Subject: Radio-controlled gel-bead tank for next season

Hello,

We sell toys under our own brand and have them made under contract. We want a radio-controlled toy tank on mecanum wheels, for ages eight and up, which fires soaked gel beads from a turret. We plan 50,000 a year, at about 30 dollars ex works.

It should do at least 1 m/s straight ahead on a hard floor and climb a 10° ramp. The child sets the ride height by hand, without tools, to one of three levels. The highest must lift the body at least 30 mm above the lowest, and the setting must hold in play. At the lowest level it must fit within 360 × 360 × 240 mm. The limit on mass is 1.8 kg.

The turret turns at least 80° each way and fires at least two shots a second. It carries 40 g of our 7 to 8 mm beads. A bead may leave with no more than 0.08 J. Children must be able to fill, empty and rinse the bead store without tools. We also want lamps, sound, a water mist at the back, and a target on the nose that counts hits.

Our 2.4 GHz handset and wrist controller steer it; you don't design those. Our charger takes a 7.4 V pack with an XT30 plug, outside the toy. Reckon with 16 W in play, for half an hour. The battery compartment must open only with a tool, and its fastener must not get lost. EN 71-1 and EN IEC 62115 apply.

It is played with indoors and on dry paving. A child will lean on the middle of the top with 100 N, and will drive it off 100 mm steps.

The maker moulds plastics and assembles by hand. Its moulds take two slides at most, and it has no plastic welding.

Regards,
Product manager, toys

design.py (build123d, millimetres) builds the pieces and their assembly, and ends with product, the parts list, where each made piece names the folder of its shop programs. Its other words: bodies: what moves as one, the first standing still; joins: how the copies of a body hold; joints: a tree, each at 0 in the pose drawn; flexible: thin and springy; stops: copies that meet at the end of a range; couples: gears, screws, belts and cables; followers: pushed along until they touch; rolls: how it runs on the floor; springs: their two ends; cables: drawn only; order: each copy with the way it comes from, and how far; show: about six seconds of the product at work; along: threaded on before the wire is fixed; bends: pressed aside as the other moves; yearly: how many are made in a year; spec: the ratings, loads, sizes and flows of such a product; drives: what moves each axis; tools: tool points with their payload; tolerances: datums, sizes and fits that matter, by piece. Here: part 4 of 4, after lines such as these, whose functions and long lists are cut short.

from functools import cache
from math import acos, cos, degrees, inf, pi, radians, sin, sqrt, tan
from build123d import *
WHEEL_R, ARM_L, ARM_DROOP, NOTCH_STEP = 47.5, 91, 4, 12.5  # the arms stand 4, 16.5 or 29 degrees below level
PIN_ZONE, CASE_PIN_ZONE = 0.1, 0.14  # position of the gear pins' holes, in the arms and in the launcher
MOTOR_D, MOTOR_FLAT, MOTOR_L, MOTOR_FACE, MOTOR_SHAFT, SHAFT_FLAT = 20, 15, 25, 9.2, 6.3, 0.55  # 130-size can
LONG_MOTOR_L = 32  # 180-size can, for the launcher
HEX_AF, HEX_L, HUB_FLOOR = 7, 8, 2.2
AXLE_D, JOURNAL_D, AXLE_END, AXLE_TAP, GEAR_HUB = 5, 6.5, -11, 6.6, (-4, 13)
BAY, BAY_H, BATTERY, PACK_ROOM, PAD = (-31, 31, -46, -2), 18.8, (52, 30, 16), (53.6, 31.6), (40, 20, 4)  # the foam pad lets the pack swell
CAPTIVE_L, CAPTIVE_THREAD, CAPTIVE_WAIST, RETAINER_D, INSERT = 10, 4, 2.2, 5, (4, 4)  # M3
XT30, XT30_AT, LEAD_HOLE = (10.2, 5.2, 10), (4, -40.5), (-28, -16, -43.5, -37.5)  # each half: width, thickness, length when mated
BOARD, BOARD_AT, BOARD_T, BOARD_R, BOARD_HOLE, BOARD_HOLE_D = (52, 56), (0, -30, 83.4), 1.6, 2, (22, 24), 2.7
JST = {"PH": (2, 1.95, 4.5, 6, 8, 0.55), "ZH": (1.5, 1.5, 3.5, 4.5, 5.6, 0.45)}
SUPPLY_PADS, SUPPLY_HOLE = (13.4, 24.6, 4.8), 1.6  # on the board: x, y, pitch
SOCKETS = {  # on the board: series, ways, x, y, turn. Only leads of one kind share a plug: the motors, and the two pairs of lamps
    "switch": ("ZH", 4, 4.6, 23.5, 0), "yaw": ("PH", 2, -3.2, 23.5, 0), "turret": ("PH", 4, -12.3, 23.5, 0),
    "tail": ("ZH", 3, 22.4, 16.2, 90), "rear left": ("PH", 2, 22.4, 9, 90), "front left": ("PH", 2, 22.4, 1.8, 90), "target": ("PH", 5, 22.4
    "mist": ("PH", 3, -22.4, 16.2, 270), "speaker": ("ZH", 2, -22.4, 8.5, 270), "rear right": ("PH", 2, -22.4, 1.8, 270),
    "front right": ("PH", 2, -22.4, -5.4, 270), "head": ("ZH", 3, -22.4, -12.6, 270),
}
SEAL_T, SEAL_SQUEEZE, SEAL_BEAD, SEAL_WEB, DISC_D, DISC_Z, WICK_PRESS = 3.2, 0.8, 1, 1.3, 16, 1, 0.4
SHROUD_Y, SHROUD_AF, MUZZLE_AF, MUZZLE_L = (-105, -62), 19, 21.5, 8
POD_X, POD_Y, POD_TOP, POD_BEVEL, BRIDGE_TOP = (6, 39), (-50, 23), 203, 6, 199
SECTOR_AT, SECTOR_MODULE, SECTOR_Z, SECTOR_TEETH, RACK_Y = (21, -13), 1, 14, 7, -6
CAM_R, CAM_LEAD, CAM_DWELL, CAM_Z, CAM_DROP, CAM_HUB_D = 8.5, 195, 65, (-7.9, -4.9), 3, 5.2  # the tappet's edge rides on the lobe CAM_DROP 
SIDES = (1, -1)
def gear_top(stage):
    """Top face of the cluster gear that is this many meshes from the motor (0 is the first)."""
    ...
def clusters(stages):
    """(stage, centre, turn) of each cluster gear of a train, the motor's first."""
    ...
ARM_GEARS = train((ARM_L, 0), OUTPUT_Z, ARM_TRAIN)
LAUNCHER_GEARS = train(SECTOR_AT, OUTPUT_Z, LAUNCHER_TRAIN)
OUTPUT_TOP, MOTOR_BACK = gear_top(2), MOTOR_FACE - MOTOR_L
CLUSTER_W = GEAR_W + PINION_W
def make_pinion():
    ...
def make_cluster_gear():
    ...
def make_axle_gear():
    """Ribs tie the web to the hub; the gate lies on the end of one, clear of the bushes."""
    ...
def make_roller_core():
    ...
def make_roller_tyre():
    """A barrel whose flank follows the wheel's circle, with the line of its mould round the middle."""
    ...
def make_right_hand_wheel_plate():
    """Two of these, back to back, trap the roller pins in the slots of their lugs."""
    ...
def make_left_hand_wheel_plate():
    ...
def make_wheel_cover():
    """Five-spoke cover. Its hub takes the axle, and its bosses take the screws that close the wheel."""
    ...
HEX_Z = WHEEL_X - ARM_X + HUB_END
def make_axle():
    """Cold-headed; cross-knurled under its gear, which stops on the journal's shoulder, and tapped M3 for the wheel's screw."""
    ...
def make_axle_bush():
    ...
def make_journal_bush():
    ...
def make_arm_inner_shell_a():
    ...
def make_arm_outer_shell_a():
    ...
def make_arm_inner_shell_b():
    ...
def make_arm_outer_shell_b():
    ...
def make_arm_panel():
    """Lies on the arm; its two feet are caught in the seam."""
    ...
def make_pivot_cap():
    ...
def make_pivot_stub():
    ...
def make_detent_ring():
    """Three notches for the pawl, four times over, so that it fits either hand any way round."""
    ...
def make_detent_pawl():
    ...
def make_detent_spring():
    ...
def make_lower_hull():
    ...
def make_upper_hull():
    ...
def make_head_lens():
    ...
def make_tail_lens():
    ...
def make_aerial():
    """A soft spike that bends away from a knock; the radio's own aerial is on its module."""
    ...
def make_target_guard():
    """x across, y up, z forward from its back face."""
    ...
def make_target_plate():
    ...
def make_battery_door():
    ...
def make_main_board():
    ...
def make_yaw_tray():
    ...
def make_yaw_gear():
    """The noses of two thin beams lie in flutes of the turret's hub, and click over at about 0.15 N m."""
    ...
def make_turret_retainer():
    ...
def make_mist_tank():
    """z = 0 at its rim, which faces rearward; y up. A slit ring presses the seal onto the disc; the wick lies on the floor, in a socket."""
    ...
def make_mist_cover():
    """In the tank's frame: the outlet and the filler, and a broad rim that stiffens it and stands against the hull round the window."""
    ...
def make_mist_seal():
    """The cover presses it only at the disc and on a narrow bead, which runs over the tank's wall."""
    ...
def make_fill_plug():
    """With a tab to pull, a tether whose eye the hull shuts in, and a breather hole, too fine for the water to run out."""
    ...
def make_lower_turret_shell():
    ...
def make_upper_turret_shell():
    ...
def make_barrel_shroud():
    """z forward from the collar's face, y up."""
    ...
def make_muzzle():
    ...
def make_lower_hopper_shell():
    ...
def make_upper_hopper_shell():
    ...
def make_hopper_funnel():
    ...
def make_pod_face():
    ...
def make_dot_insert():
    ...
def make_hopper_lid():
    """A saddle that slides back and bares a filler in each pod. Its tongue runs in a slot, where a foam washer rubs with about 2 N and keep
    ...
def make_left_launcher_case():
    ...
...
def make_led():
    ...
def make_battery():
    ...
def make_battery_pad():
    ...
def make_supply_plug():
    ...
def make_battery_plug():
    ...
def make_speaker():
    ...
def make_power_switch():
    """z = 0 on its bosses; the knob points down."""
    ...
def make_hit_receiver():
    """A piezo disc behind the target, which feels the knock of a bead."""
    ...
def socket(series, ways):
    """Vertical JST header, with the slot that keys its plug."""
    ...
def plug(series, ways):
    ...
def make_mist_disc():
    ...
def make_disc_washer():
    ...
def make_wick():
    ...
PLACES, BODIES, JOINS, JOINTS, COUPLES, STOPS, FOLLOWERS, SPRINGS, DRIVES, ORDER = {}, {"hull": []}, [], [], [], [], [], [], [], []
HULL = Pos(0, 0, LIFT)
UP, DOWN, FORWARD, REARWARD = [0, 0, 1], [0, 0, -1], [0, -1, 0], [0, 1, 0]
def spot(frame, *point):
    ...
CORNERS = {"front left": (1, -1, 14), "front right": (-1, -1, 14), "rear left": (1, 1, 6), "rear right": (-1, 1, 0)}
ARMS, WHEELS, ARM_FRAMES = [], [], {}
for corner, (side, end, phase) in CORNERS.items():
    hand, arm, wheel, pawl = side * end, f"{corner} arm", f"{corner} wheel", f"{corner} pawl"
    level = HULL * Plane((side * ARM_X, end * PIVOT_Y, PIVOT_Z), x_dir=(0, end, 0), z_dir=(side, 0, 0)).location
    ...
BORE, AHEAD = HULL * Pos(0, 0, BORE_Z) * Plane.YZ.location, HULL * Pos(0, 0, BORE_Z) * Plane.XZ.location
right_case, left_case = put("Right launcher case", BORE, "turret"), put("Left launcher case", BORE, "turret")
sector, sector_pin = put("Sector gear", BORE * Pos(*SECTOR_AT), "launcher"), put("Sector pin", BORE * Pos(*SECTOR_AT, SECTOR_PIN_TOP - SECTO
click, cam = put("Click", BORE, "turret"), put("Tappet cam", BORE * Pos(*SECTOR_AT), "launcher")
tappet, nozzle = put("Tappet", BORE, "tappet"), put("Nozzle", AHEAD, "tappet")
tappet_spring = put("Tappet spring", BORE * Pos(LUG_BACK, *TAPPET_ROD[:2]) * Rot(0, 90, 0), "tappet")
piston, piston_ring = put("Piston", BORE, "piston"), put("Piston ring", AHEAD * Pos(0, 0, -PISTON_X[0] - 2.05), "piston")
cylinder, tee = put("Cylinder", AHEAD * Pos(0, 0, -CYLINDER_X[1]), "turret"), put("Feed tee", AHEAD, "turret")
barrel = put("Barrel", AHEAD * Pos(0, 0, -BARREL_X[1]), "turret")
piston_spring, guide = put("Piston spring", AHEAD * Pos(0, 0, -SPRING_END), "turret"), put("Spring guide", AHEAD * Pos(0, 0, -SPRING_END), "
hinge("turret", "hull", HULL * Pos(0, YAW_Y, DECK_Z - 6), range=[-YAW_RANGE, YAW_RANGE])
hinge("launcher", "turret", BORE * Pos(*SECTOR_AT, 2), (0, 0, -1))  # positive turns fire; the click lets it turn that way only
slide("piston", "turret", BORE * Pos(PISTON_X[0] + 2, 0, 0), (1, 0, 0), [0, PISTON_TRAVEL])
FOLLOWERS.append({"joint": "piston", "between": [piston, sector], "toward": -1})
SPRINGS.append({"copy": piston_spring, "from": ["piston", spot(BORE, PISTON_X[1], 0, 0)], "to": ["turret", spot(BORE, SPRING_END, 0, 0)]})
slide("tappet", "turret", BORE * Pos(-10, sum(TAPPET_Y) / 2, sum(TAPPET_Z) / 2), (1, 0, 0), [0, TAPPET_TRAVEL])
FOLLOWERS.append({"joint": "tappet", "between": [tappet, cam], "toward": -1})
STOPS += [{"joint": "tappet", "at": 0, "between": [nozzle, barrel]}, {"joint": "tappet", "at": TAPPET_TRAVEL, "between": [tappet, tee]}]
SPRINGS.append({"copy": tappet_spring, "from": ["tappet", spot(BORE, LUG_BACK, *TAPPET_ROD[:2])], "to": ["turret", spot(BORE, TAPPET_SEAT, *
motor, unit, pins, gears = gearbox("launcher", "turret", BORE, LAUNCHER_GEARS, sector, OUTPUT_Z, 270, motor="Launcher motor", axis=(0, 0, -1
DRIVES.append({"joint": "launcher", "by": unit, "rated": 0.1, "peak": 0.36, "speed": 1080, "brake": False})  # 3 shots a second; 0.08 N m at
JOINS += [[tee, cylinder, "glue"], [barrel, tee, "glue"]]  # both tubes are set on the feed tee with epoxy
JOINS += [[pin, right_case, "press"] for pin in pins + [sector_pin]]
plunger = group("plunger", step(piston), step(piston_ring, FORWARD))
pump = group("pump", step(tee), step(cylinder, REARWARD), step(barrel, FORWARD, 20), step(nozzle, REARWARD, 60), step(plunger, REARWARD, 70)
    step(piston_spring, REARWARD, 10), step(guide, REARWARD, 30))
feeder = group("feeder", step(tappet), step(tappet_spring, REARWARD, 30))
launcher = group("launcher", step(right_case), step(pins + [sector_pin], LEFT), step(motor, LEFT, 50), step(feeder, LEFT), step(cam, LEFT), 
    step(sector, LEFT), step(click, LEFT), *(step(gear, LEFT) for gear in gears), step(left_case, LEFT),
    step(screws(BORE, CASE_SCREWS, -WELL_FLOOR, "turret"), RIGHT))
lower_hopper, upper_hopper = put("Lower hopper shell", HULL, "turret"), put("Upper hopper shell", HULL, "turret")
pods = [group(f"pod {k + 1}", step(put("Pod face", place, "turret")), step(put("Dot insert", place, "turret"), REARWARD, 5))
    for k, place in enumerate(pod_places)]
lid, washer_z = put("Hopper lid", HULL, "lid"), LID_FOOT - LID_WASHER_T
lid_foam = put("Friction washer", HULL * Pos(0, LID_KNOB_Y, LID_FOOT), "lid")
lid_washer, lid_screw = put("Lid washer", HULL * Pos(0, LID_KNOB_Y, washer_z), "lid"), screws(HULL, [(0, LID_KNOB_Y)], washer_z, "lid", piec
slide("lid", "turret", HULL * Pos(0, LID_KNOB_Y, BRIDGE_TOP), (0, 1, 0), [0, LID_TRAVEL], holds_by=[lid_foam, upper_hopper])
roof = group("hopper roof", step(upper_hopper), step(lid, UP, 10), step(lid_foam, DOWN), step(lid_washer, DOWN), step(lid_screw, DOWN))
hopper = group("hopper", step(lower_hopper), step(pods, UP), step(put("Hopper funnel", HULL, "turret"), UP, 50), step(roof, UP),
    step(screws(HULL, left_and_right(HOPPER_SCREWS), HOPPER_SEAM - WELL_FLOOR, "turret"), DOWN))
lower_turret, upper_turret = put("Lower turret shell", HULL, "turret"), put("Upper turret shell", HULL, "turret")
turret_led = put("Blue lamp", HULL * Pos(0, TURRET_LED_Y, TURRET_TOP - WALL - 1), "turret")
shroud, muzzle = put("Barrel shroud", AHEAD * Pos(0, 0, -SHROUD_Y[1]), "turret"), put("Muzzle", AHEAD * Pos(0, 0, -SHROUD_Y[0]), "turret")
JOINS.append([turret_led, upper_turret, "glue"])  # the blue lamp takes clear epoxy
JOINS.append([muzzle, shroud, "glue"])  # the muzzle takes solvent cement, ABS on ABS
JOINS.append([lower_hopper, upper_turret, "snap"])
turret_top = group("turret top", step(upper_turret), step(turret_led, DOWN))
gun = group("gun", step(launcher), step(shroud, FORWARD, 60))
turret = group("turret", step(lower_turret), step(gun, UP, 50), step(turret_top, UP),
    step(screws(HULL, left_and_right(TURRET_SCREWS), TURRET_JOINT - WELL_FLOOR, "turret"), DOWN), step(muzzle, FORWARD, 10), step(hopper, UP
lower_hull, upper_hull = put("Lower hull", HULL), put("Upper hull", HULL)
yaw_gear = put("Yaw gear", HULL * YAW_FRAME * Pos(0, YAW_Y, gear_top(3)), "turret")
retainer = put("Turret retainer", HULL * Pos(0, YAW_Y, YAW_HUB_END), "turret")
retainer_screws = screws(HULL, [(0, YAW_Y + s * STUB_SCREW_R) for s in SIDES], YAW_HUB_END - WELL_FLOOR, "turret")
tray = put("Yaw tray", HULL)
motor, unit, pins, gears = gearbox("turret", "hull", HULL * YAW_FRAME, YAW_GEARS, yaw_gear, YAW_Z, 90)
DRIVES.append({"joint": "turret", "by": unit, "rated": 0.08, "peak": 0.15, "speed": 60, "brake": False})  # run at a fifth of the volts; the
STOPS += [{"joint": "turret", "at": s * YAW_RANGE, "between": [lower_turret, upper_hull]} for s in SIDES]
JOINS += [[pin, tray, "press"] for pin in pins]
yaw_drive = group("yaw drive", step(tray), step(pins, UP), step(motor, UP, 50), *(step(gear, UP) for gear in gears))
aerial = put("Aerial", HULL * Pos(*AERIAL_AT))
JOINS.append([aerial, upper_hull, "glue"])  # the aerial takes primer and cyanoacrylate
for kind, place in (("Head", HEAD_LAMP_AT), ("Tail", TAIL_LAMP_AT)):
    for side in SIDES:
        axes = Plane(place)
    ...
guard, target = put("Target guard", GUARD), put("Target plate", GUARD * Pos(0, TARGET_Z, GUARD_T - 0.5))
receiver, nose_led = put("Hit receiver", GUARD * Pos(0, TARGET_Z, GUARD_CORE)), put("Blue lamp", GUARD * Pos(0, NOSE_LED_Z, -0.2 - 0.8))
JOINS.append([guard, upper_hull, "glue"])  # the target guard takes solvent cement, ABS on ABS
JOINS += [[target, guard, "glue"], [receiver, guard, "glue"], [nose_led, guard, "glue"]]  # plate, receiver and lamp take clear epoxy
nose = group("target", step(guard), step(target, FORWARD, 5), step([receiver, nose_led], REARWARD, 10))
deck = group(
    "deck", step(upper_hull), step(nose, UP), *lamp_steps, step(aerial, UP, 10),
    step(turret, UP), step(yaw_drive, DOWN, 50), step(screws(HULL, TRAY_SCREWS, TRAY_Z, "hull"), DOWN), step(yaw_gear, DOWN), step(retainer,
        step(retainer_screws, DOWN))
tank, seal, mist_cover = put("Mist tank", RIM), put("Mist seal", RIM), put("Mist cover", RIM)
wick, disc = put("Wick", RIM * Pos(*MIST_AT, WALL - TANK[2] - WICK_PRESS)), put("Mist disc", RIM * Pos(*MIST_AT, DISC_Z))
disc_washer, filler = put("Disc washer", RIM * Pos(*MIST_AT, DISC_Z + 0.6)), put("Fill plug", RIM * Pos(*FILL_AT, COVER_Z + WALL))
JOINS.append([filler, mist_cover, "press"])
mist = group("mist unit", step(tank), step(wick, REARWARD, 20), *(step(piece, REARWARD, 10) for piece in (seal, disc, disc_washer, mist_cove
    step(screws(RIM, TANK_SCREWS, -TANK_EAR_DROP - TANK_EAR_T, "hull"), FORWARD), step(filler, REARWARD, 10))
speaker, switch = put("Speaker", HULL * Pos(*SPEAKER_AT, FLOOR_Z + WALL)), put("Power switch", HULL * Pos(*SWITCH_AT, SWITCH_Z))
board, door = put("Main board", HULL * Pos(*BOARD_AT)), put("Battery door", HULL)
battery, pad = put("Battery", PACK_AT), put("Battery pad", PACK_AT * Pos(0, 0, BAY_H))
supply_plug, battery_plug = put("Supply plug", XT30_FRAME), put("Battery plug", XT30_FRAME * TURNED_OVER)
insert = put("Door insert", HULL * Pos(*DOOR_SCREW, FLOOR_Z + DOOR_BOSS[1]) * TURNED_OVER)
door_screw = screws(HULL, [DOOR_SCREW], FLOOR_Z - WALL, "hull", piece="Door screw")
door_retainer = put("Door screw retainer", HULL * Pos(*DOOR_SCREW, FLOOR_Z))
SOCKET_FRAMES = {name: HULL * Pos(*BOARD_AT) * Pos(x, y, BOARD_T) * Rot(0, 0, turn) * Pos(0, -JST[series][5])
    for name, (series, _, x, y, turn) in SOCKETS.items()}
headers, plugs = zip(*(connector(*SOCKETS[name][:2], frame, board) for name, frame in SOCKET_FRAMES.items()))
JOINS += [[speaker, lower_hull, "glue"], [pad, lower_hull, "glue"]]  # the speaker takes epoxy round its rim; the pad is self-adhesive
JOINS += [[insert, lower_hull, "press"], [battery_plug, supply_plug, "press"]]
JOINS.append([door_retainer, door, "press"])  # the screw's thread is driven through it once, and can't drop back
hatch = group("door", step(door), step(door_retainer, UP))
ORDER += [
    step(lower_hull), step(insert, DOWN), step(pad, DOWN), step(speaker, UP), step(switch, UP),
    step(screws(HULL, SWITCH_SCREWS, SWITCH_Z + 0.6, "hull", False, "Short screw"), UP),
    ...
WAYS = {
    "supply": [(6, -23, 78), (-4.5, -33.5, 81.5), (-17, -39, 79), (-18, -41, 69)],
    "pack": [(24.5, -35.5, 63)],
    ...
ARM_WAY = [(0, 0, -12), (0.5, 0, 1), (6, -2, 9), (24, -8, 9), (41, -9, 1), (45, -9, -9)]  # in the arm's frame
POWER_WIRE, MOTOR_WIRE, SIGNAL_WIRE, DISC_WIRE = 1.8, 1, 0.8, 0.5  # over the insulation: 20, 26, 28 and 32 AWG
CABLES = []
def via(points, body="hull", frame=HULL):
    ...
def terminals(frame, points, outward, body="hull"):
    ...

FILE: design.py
def plug_pins(frame, series, ways, pins):
    return terminals(frame, [((pin - (ways + 1) / 2) * JST[series][0], 0, JST[series][4]) for pin in pins], (0, 0, 1))


def board_pins(name, *pins):
    """A single pair takes the two end ways, so that a narrower plug closes no circuit."""
    series, ways = SOCKETS[name][:2]
    return plug_pins(SOCKET_FRAMES[name], series, ways, pins or (1, ways))


def motor_tags(place, body, rise=1, length=MOTOR_L):
    return terminals(place, [(-11.5, y, 2.2 - length) for y in (-2, 2)], (-1, 0, rise), body)


def lamp_legs(frame, *legs, body="hull"):
    return terminals(frame, [(1.2 * leg, 0, -4) for leg in legs], (0, 0, -1), body)


def lead(d, start, way, end, colours=("red", "black", "yellow")):
    """Wires that run side by side along the way, each from its own terminal to its own."""
    (first, leaving), (last, arriving) = start, end
    middle = lambda ends: sum((at for _, at in ends), Vector()) / len(ends)
    line = [middle(first), *(at for _, at in way), middle(last)]
    ahead = [((b - a).normalized() + (c - b).normalized()).normalized() for a, b, c in zip(line, line[1:], line[2:])]
    side, sides = first[-1][1] - first[0][1] if len(first) > 1 else Vector(1, 1, 1), []
    for direction in ahead:
        side = (side - direction * side.dot(direction)).normalized()
        sides.append(side)
    for k, (root, tip) in enumerate(zip(first, sorted(last, key=lambda end: end[1].dot(side)))):
        offset = (k - (len(first) - 1) / 2) * (d + 0.05)
        through = [(*root, leaving), *((body, at + side * offset, direction) for (body, at), side, direction in zip(way, sides, ahead)), (*tip, -arriving)]
        CABLES.append({"d": d, "finish": f"{colours[k]} plastic",
            "through": [[body, [round(v, 2) for v in at], [round(v, 3) for v in direction]] for body, at, direction in through]})


def wire_up():
    x, y, pitch = SUPPLY_PADS
    plug_tags = lambda piece: terminals(PLACES[piece][0], [(s * 2.5, 0, XT30[2]) for s in SIDES], (0, 0, 1))
    lead(POWER_WIRE, plug_tags("Battery plug"), via(WAYS["pack"]), terminals(PLACES["Battery"][0], [(BATTERY[0] / 2, -7, z) for z in (6.5, 9.5)], (1, -0.8, 0)))
    lead(POWER_WIRE, terminals(HULL * Pos(*BOARD_AT), [(x - s * pitch / 2, y, 0) for s in SIDES], (0, -0.4, -1)), via(WAYS["supply"]), plug_tags("Supply plug"))
    lead(SIGNAL_WIRE, board_pins("switch"), via(WAYS["switch"]), terminals(PLACES["Power switch"][0], [(0, y, 9) for y in (-4, 0)], (0, 0, 1)), ("red", "red"))
    for k, (corner, (side, end, _)) in enumerate(CORNERS.items()):
        arm = f"{corner} arm"
        in_arm = [(x, side * end * y, z) for x, y, z in ARM_WAY]
        lead(MOTOR_WIRE, board_pins(corner), via(WAYS[corner]) + via(in_arm[:1], "hull", ARM_FRAMES[corner]) + via(in_arm[1:], arm,
            ARM_FRAMES[corner]), motor_tags(PLACES["Motor"][k], arm))
    lead(MOTOR_WIRE, board_pins("turret", 1, 2), via(WAYS["launcher"]) + via(WAYS["launcher, turret"], "turret"),
        motor_tags(PLACES["Launcher motor"][0], "turret", -1.4, LONG_MOTOR_L))
    lead(MOTOR_WIRE, board_pins("yaw"), via(WAYS["yaw"]), motor_tags(PLACES["Motor"][4], "hull"))
    lead(SIGNAL_WIRE, board_pins("turret", 3, 4), via(WAYS["turret lamp"]) + via(WAYS["turret lamp, turret"], "turret"),
        lamp_legs(PLACES["Blue lamp"][0], *SIDES, body="turret"))
    lead(SIGNAL_WIRE, board_pins("target", 1, 2), via(WAYS["nose lamp"]), lamp_legs(PLACES["Blue lamp"][1], *SIDES))
    lead(SIGNAL_WIRE, board_pins("target", 4, 5), via(WAYS["receiver"]),
        terminals(PLACES["Hit receiver"][0], [(-1, -4.3, -0.15), (1, -3, -0.35)], (0, -0.5, -1)))
    lead(SIGNAL_WIRE, board_pins("speaker"), via(WAYS["speaker"]), terminals(PLACES["Speaker"][0], [(-11, y, 4) for y in (-2, 2)], (-0.5, 0, 1)))
    lead(DISC_WIRE, board_pins("mist"), via(WAYS["mist"]), terminals(PLACES["Mist disc"][0], [(s * 0.28, -DISC_D / 2, 0.6) for s in SIDES], (0, -1, 0)))
    for name, (left, right), anode in (("head", PLACES["Head lamp"], 1), ("tail", PLACES["Tail lamp"], -1)):
        lead(SIGNAL_WIRE, board_pins(name, 1), via(WAYS[f"{name} left"]), lamp_legs(left, anode))
        lead(SIGNAL_WIRE, lamp_legs(left, -anode), via(WAYS[f"{name} link"]), lamp_legs(right, anode), ("white",))
        lead(SIGNAL_WIRE, board_pins(name, 3), via(WAYS[f"{name} right"]), lamp_legs(right, -anode), ("black",))


wire_up()


def copies(piece, shape):
    return [place * shape for place in PLACES[piece]]


if __name__ == "__main__":
    assembly = Compound(children=[
        *copies("Lower hull", make_lower_hull()),  # Lower hull
        *copies("Upper hull", make_upper_hull()),  # Upper hull
        *copies("Battery door", make_battery_door()),  # Battery door
        *copies("Aerial", make_aerial()),  # Aerial
        *copies("Target guard", make_target_guard()),  # Target guard
        *copies("Target plate", make_target_plate()),  # Target plate
        *copies("Head lens", make_head_lens()),  # Head lens
        *copies("Tail lens", make_tail_lens()),  # Tail lens
        *copies("Main board", make_main_board()),  # Main board
        *copies("Yaw tray", make_yaw_tray()),  # Yaw tray
        *copies("Yaw gear", make_yaw_gear()),  # Yaw gear
        *copies("Turret retainer", make_turret_retainer()),  # Turret retainer
        *copies("Mist tank", make_mist_tank()),  # Mist tank
        *copies("Mist cover", make_mist_cover()),  # Mist cover
        *copies("Mist seal", make_mist_seal()),  # Mist seal
        *copies("Fill plug", make_fill_plug()),  # Fill plug
        *copies("Arm inner shell A", make_arm_inner_shell_a()),  # Arm inner shell A
        *copies("Arm inner shell B", make_arm_inner_shell_b()),  # Arm inner shell B
        *copies("Arm outer shell A", make_arm_outer_shell_a()),  # Arm outer shell A
        *copies("Arm outer shell B", make_arm_outer_shell_b()),  # Arm outer shell B
        *copies("Arm panel", make_arm_panel()),  # Arm panel
        *copies("Pivot cap", make_pivot_cap()),  # Pivot cap
        *copies("Pivot stub", make_pivot_stub()),  # Pivot stub
        *copies("Detent ring", make_detent_ring()),  # Detent ring
        *copies("Detent pawl", make_detent_pawl()),  # Detent pawl
        *copies("Detent spring", make_detent_spring()),  # Detent spring
        *copies("Pinion", make_pinion()),  # Pinion
        *copies("Cluster gear", make_cluster_gear()),  # Cluster gear
        *copies("Axle gear", make_axle_gear()),  # Axle gear
        *copies("Axle", make_axle()),  # Axle
        *copies("Axle bush", make_axle_bush()),  # Axle bush
        *copies("Journal bush", make_journal_bush()),  # Journal bush
        *copies("Left-hand wheel plate", make_left_hand_wheel_plate()),  # Left-hand wheel plate
        *copies("Right-hand wheel plate", make_right_hand_wheel_plate()),  # Right-hand wheel plate
        *copies("Wheel cover", make_wheel_cover()),  # Wheel cover
        *copies("Roller core", make_roller_core()),  # Roller core
        *copies("Roller tyre", make_roller_tyre()),  # Roller tyre
        *copies("Lower turret shell", make_lower_turret_shell()),  # Lower turret shell
        *copies("Upper turret shell", make_upper_turret_shell()),  # Upper turret shell
        *copies("Barrel shroud", make_barrel_shroud()),  # Barrel shroud
        *copies("Muzzle", make_muzzle()),  # Muzzle
        *copies("Lower hopper shell", make_lower_hopper_shell()),  # Lower hopper shell
        *copies("Upper hopper shell", make_upper_hopper_shell()),  # Upper hopper shell
        *copies("Hopper funnel", make_hopper_funnel()),  # Hopper funnel
        *copies("Pod face", make_pod_face()),  # Pod face
        *copies("Dot insert", make_dot_insert()),  # Dot insert
        *copies("Hopper lid", make_hopper_lid()),  # Hopper lid
        *copies("Left launcher case", make_left_launcher_case()),  # Left launcher case
        *copies("Right launcher case", make_right_launcher_case()),  # Right launcher case
        *copies("Sector gear", make_sector_gear()),  # Sector gear
        *copies("Click", make_click()),  # Click
        *copies("Tappet cam", make_tappet_cam()),  # Tappet cam
        *copies("Tappet", make_tappet()),  # Tappet
        *copies("Tappet spring", make_tappet_spring()),  # Tappet spring
        *copies("Nozzle", make_nozzle()),  # Nozzle
        *copies("Piston", make_piston()),  # Piston
        *copies("Piston spring", make_piston_spring()),  # Piston spring
        *copies("Spring guide", make_spring_guide()),  # Spring guide
        *copies("Feed tee", make_feed_tee()),  # Feed tee
        *copies("Cylinder", make_cylinder()),  # Cylinder
        *copies("Barrel", make_barrel()),  # Barrel
        *copies("Screw", make_screw()),  # Screw
        *copies("Short screw", make_short_screw()),  # Short screw
        *copies("Board screw", make_board_screw()),  # Board screw
        *copies("Wheel screw, nylon patch", make_wheel_screw()),  # Wheel screw, nylon patch
        *copies("Door screw", make_door_screw()),  # Door screw
        *copies("Lid washer", make_lid_washer()),  # Lid washer
        *copies("Door screw retainer", make_door_screw_retainer()),  # Door screw retainer
        *copies("Door insert", make_door_insert()),  # Door insert
        *copies("Friction washer", make_friction_washer()),  # Friction washer
        *copies("Gear pin", make_gear_pin()),  # Gear pin
        *copies("Sector pin", make_sector_pin()),  # Sector pin
        *copies("Roller pin", make_roller_pin()),  # Roller pin
        *copies("Piston ring", make_piston_ring()),  # Piston ring
        *copies("Motor", make_motor()),  # Motor
        *copies("Motor rotor", make_motor_rotor()),  # Motor rotor
        *copies("Launcher motor", make_launcher_motor()),  # Launcher motor
        *copies("Launcher motor rotor", make_launcher_motor_rotor()),  # Launcher motor rotor
        *copies("Blue lamp", make_led()),  # Blue lamp
        *copies("Head lamp", make_led()),  # Head lamp
        *copies("Tail lamp", make_led()),  # Tail lamp
        *copies("Battery", make_battery()),  # Battery
        *copies("Speaker", make_speaker()),  # Speaker
        *copies("Battery pad", make_battery_pad()),  # Battery pad
        *copies("Power switch", make_power_switch()),  # Power switch
        *copies("Hit receiver", make_hit_receiver()),  # Hit receiver
        *copies("Mist disc", make_mist_disc()),  # Mist disc
        *copies("Disc washer", make_disc_washer()),  # Disc washer
        *copies("Wick", make_wick()),  # Wick
        *copies("Socket PH2", socket("PH", 2)),  # Socket PH2
        *copies("Plug PH2", plug("PH", 2)),  # Plug PH2
        *copies("Socket PH3", socket("PH", 3)),  # Socket PH3
        *copies("Plug PH3", plug("PH", 3)),  # Plug PH3
        *copies("Socket PH4", socket("PH", 4)),  # Socket PH4
        *copies("Plug PH4", plug("PH", 4)),  # Plug PH4
        *copies("Socket PH5", socket("PH", 5)),  # Socket PH5
        *copies("Plug PH5", plug("PH", 5)),  # Plug PH5
        *copies("Socket ZH2", socket("ZH", 2)),  # Socket ZH2
        *copies("Plug ZH2", plug("ZH", 2)),  # Plug ZH2
        *copies("Socket ZH3", socket("ZH", 3)),  # Socket ZH3
        *copies("Plug ZH3", plug("ZH", 3)),  # Plug ZH3
        *copies("Socket ZH4", socket("ZH", 4)),  # Socket ZH4
        *copies("Plug ZH4", plug("ZH", 4)),  # Plug ZH4
        *copies("Supply plug", make_supply_plug()),  # Supply plug
        *copies("Battery plug", make_battery_plug()),  # Battery plug
    ])

BLACK, BLUE, GREY, NATURAL = "#17181a plastic", "#2a6fd0 plastic", "#aeb1b8 plastic", "white plastic"
ACETAL, MOTOR = "acetal (POM)", "brushed DC motor, 130 size, 7.4 V 12500 rpm, shaft to order 6.3 long with a flat, with suppression capacitors"
LONG_MOTOR = "brushed DC motor, 180 size, 7.4 V 8600 rpm, shaft to order 6.3 long with a flat, with suppression capacitors"


def pin_positions(stages, lid, hand=1, others=(), zone=PIN_ZONE):
    """The holes of a train's pins, in the lid or in the shell under it. Their core pins are jig-bored in both moulds."""
    holes = [(at, gear_top(k) + 1 if lid else gear_top(k) - CLUSTER_W - 1) for k, at, _ in clusters(stages)] + list(others)
    return {"features": [{"at": [round(x, 2), round(hand * y, 2), round(z, 2)], "position": zone} for (x, y), z in holes]}


product = {
    "name": "Radio-controlled toy tank on mecanum wheels, with gel-bead launcher",
    "yearly": 50000,
    "pieces": {
        "Lower hull": {"folder": "lower_hull", "material": "ABS", "finish": BLACK},
        "Upper hull": {"folder": "upper_hull", "material": "ABS", "finish": BLACK},
        "Battery door": {"folder": "battery_door", "material": "ABS", "finish": BLACK},
        "Aerial": {"folder": "aerial", "material": "TPE", "finish": "black rubber"},
        "Target guard": {"folder": "target_guard", "material": "ABS", "finish": BLACK},
        "Target plate": {"folder": "target_plate", "material": "PC", "finish": "#33141a plastic"},
        "Head lens": {"folder": "head_lens", "material": "PC", "finish": "clear"},
        "Tail lens": {"folder": "tail_lens", "material": "PC", "finish": "clear"},
        "Main board": {"folder": "main_board", "material": "FR4", "finish": "green"},
        "Yaw tray": {"folder": "yaw_tray", "material": "ABS", "finish": BLACK},
        "Yaw gear": {"folder": "yaw_gear", "material": ACETAL, "finish": NATURAL},
        "Turret retainer": {"folder": "turret_retainer", "material": ACETAL, "finish": NATURAL},
        "Mist tank": {"folder": "mist_tank", "material": "PP", "finish": NATURAL},
        "Mist cover": {"folder": "mist_cover", "material": "ABS", "finish": BLACK},
        "Mist seal": {"folder": "mist_seal", "material": "silicone", "finish": "white rubber"},
        "Fill plug": {"folder": "fill_plug", "material": "silicone", "finish": "black rubber"},
        "Arm inner shell A": {"folder": "arm_inner_shell_a", "material": "ABS", "finish": BLACK},
        "Arm inner shell B": {"folder": "arm_inner_shell_b", "material": "ABS", "finish": BLACK},
        "Arm outer shell A": {"folder": "arm_outer_shell_a", "material": "ABS", "finish": BLACK},
        "Arm outer shell B": {"folder": "arm_outer_shell_b", "material": "ABS", "finish": BLACK},
        "Arm panel": {"folder": "arm_panel", "material": "ABS", "finish": BLACK},
        "Pivot cap": {"folder": "pivot_cap", "material": "ABS", "finish": BLUE},
        "Pivot stub": {"folder": "pivot_stub", "material": "PA6-GF30", "finish": BLACK},
        "Detent ring": {"folder": "detent_ring", "material": "PA6", "finish": NATURAL},
        "Detent pawl": {"folder": "detent_pawl", "material": ACETAL, "finish": NATURAL},
        "Detent spring": {"folder": "detent_spring", "material": "spring steel", "finish": "steel"},
        "Pinion": {"folder": "pinion", "material": "PA6", "finish": NATURAL},
        "Cluster gear": {"folder": "cluster_gear", "material": ACETAL, "finish": NATURAL},
        "Axle gear": {"folder": "axle_gear", "material": "PA6", "finish": NATURAL},
        "Axle": {"folder": "axle", "material": "cold-heading steel C10C", "finish": "zinc steel",
            "threads": [{"male": False, "d": 3, "pitch": 0.5, "from": [0, 0, HEX_Z + HEX_L], "to": [0, 0, HEX_Z + HEX_L - AXLE_TAP]}]},
        "Axle bush": {"folder": "axle_bush", "material": ACETAL, "finish": NATURAL},
        "Journal bush": {"folder": "journal_bush", "material": ACETAL, "finish": NATURAL},
        "Left-hand wheel plate": {"folder": "left_hand_wheel_plate", "material": "ABS", "finish": BLACK},
        "Right-hand wheel plate": {"folder": "right_hand_wheel_plate", "material": "ABS", "finish": BLACK},
        "Wheel cover": {"folder": "wheel_cover", "material": "ABS", "finish": GREY},
        "Roller core": {"folder": "roller_core", "material": "PP", "finish": GREY},
        "Roller tyre": {"folder": "roller_tyre", "material": "TPE", "finish": "black rubber"},
        "Lower turret shell": {"folder": "lower_turret_shell", "material": "ABS", "finish": BLACK},
        "Upper turret shell": {"folder": "upper_turret_shell", "material": "ABS", "finish": BLACK},
        "Barrel shroud": {"folder": "barrel_shroud", "material": "ABS", "finish": BLACK},
        "Muzzle": {"folder": "muzzle", "material": "ABS", "finish": BLUE},
        "Lower hopper shell": {"folder": "lower_hopper_shell", "material": "ABS", "finish": BLACK},
        "Upper hopper shell": {"folder": "upper_hopper_shell", "material": "ABS", "finish": BLACK},
        "Hopper funnel": {"folder": "hopper_funnel", "material": "PP", "finish": NATURAL},
        "Pod face": {"folder": "pod_face", "material": "ABS", "finish": BLACK},
        "Dot insert": {"folder": "dot_insert", "material": "ABS", "finish": BLUE},
        "Hopper lid": {"folder": "hopper_lid", "material": "ABS", "finish": BLACK},
        "Left launcher case": {"folder": "left_launcher_case", "material": "ABS", "finish": BLACK},

        "Right launcher case": {"folder": "right_launcher_case", "material": "ABS", "finish": BLACK},
        "Sector gear": {"folder": "sector_gear", "material": "PA6", "finish": NATURAL},
        "Click": {"folder": "click", "material": ACETAL, "finish": NATURAL, "flexible": True},
        "Tappet cam": {"folder": "tappet_cam", "material": "PA6", "finish": NATURAL},
        "Tappet": {"folder": "tappet", "material": ACETAL, "finish": NATURAL},
        "Tappet spring": {"folder": "tappet_spring", "material": "stainless steel 304", "finish": "steel"},
        "Nozzle": {"folder": "nozzle", "material": ACETAL, "finish": NATURAL},
        "Piston": {"folder": "piston", "material": ACETAL, "finish": NATURAL},
        "Piston spring": {"folder": "piston_spring", "material": "stainless steel 304", "finish": "steel"},
        "Spring guide": {"folder": "spring_guide", "material": ACETAL, "finish": NATURAL},
        "Feed tee": {"folder": "feed_tee", "material": "ABS", "finish": NATURAL},
        "Cylinder": {"folder": "cylinder", "material": "aluminium 6063-T6", "finish": "aluminium"},
        "Barrel": {"folder": "barrel", "material": "aluminium 6063-T6", "finish": "aluminium"},
        "Screw": {"bought": "TAPPING 2.6x10"},
        "Short screw": {"bought": "TAPPING 2.6x6"},
        "Board screw": {"bought": "TAPPING 2.6x8"},
        "Wheel screw, nylon patch": {"bought": "ISO7045 M3x8"},
        "Door screw": {"bought": "captive pan-head screw M3 x 10, waisted, thread 4 long", "material": "steel", "finish": "zinc steel",
            "threads": [{"male": True, "d": 3, "pitch": 0.5, "from": [0, 0, CAPTIVE_THREAD - CAPTIVE_L], "to": [0, 0, -CAPTIVE_L]}]},
        "Lid washer": {"bought": "large washer ISO 7093 M3, 3.2 x 9 x 0.8", "material": "stainless steel", "finish": "steel"},
        "Door screw retainer": {"bought": "push-on retaining washer for M3 captive screws, 2.3 x 5 x 0.4", "material": "stainless steel",
            "finish": "steel", "flexible": True},
        "Door insert": {"bought": "INSERT M3x4"},
        "Friction washer": {"bought": "closed-cell foam washer 4 x 10 x 2", "material": "foam", "finish": "black rubber"},
        "Gear pin": {"bought": "ISO2338 2x16"},
        "Sector pin": {"bought": "ISO2338 2x20"},
        "Roller pin": {"bought": "hard-drawn steel shaft 2 x 52, nickel plated", "material": "steel", "finish": "steel"},
        "Piston ring": {"bought": "ORING 13x1.5", "material": "rubber NBR 50 Shore A", "finish": "black rubber"},
        "Motor": {"bought": MOTOR, "material": "steel", "finish": "zinc steel", "grams": 17},
        "Motor rotor": {"bought": MOTOR, "material": "steel", "finish": "steel", "grams": 0.8},
        "Launcher motor": {"bought": LONG_MOTOR, "material": "steel", "finish": "zinc steel", "grams": 30},
        "Launcher motor rotor": {"bought": LONG_MOTOR, "material": "steel", "finish": "steel", "grams": 1},
        "Blue lamp": {"bought": "LED 3", "finish": "#2a50ff plastic"},
        "Head lamp": {"bought": "LED 3", "finish": "#ffa030 plastic"},
        "Tail lamp": {"bought": "LED 3", "finish": "clear"},
        "Battery": {"bought": "lithium polymer battery pack 7.4 V 1.2 Ah 15C with 12 A protection and balancing board and thermistor", "material": "lithium cell",
            "finish": "blue plastic", "grams": 60},
        "Speaker": {"bought": "speaker 28 mm 32 ohm 0.5 W", "material": "steel", "finish": "black plastic", "grams": 6},
        "Battery pad": {"bought": "self-adhesive foam pad 40 x 20 x 4", "material": "foam", "finish": "black rubber"},
        "Power switch": {"bought": "slide switch 12 V 6 A with mounting ears", "material": "steel", "finish": "black plastic", "grams": 2},
        "Hit receiver": {"bought": "piezo knock sensor disc 10 mm", "material": "brass", "finish": "brass", "grams": 0.2},
        "Mist disc": {"bought": "piezo mesh atomiser disc 16 mm 110 kHz 1.5 W", "material": "stainless steel", "finish": "steel", "grams": 0.6},
        "Disc washer": {"bought": "silicone washer 9 x 16 x 1", "material": "silicone", "finish": "white rubber"},
        "Wick": {"bought": "cotton wick 6 mm", "material": "felt", "finish": "white", "grams": 0.2},
        "Socket PH2": {"bought": "JST B2B-PH header, 2 ways, 2 A", "material": "PA6", "finish": NATURAL},
        "Plug PH2": {"bought": "JST PHR-2 housing with crimped contacts, 2 A", "material": "PA6", "finish": NATURAL},
        "Socket PH3": {"bought": "JST B3B-PH header, 3 ways, 2 A", "material": "PA6", "finish": NATURAL},
        "Plug PH3": {"bought": "JST PHR-3 housing with crimped contacts, 2 A", "material": "PA6", "finish": NATURAL},
        "Socket PH4": {"bought": "JST B4B-PH header, 4 ways, 2 A", "material": "PA6", "finish": NATURAL},
        "Plug PH4": {"bought": "JST PHR-4 housing with crimped contacts, 2 A", "material": "PA6", "finish": NATURAL},
        "Socket PH5": {"bought": "JST B5B-PH header, 5 ways, 2 A", "material": "PA6", "finish": NATURAL},
        "Plug PH5": {"bought": "JST PHR-5 housing with crimped contacts, 2 A", "material": "PA6", "finish": NATURAL},
        "Socket ZH2": {"bought": "JST B2B-ZR header, 2 ways, 1 A", "material": "PA6", "finish": NATURAL},
        "Plug ZH2": {"bought": "JST ZHR-2 housing with crimped contacts, 1 A", "material": "PA6", "finish": NATURAL},
        "Socket ZH3": {"bought": "JST B3B-ZR header, 3 ways, 1 A", "material": "PA6", "finish": NATURAL},
        "Plug ZH3": {"bought": "JST ZHR-3 housing with crimped contacts, 1 A", "material": "PA6", "finish": NATURAL},
        "Socket ZH4": {"bought": "JST B4B-ZR header, 4 ways, 1 A", "material": "PA6", "finish": NATURAL},
        "Plug ZH4": {"bought": "JST ZHR-4 housing with crimped contacts, 1 A", "material": "PA6", "finish": NATURAL},
        "Supply plug": {"bought": "XT30 plug, male, 15 A", "material": "PA6", "finish": "yellow plastic", "grams": 0.8},
        "Battery plug": {"bought": "XT30 plug, female, 15 A", "material": "PA6", "finish": "yellow plastic", "grams": 0.8},
    },
    "tolerances": {
        **{f"Arm {half} shell {name}": pin_positions(ARM_GEARS, half == "outer", hand)
           for half in ("inner", "outer") for name, hand in (("A", 1), ("B", -1))},
        "Left launcher case": pin_positions(LAUNCHER_GEARS, True, others=[(SECTOR_AT, OUTPUT_TOP + 1)], zone=CASE_PIN_ZONE),
        "Right launcher case": pin_positions(LAUNCHER_GEARS, False, others=[(SECTOR_AT, CAM_Z[0] - 1)], zone=CASE_PIN_ZONE),
    },
    "bodies": BODIES,
    "joins": JOINS,
    "joints": JOINTS,
    "stops": STOPS,
    "couples": COUPLES,
    "followers": FOLLOWERS,
    "bends": [[click, sector]],
    "springs": SPRINGS,
    "drives": DRIVES,
    "rolls": {"along": FORWARD, "wheels": [[wheel, *tyres] for wheel, tyres, *_ in WHEELS]},
    "tools": [{"on": muzzle, "at": spot(AHEAD, 0, 0, MUZZLE_L - SHROUD_Y[0]), "payload_kg": 0.04}],
    # Rails: 7.4 V 10 A from the pack, by an XT30 pair, 20 AWG leads, a 10 A fuse and a MOSFET that the power switch works; 3.3 V 0.5 A from the board's regulator.
    # Three DRV8833 double bridges (1.5 A a bridge) feed the four wheel motors, the yaw motor and the launcher motor, each by its own pair and 2 A plug.
    # A motor stalls at 1.4 A, all six at 8.4 A. Each has its own resettable fuse, which holds 0.5 A and opens within seconds of a stall.
    # MOSFETs switch the speaker, the mist disc and the lamps (head and tail lamps in series pairs); the target's knock sensor has ground and one clamped input.
    # The power switch is the stop: it cuts every drive. Firmware, handset, wrist unit and charger aren't part of this design
    # Leads are soldered at motors, lamps, switch and speaker, and their plugs pass the slots in stubs, rings, hub and retainer.
    # Those of the deck are long enough to be plugged in with it held 60 over its place; their slack then lies in the nose and under the yaw gear.
    "cables": CABLES,
    "order": ORDER,
    "show": [
        {"move": {"roll": 300}, "seconds": 1.3},
        {"move": {"turret": 60}, "seconds": 1},
        {"move": {"launcher": 720}, "seconds": 0.8, "steady": True},
        {"move": {"turret": -45}, "seconds": 1.7},
        {"move": {"turret": 0, "roll": 0}, "seconds": 1},
        {"move": {f"{corner} arm": 2 * NOTCH_STEP for corner in CORNERS}, "seconds": 0.7},
        {"move": {f"{corner} arm": 0 for corner in CORNERS}, "seconds": 0.7},
    ],
    "spec": {"size": [310, 320, 210], "grams": 1400, "volts": 7.4, "watts": 16, "run_hours": 0.5,
             "loads": [{"on": upper_hopper, "newtons": 100, "way": DOWN, "at": spot(HULL, 0, 10, BRIDGE_TOP)}]},  # a child leans on it
}
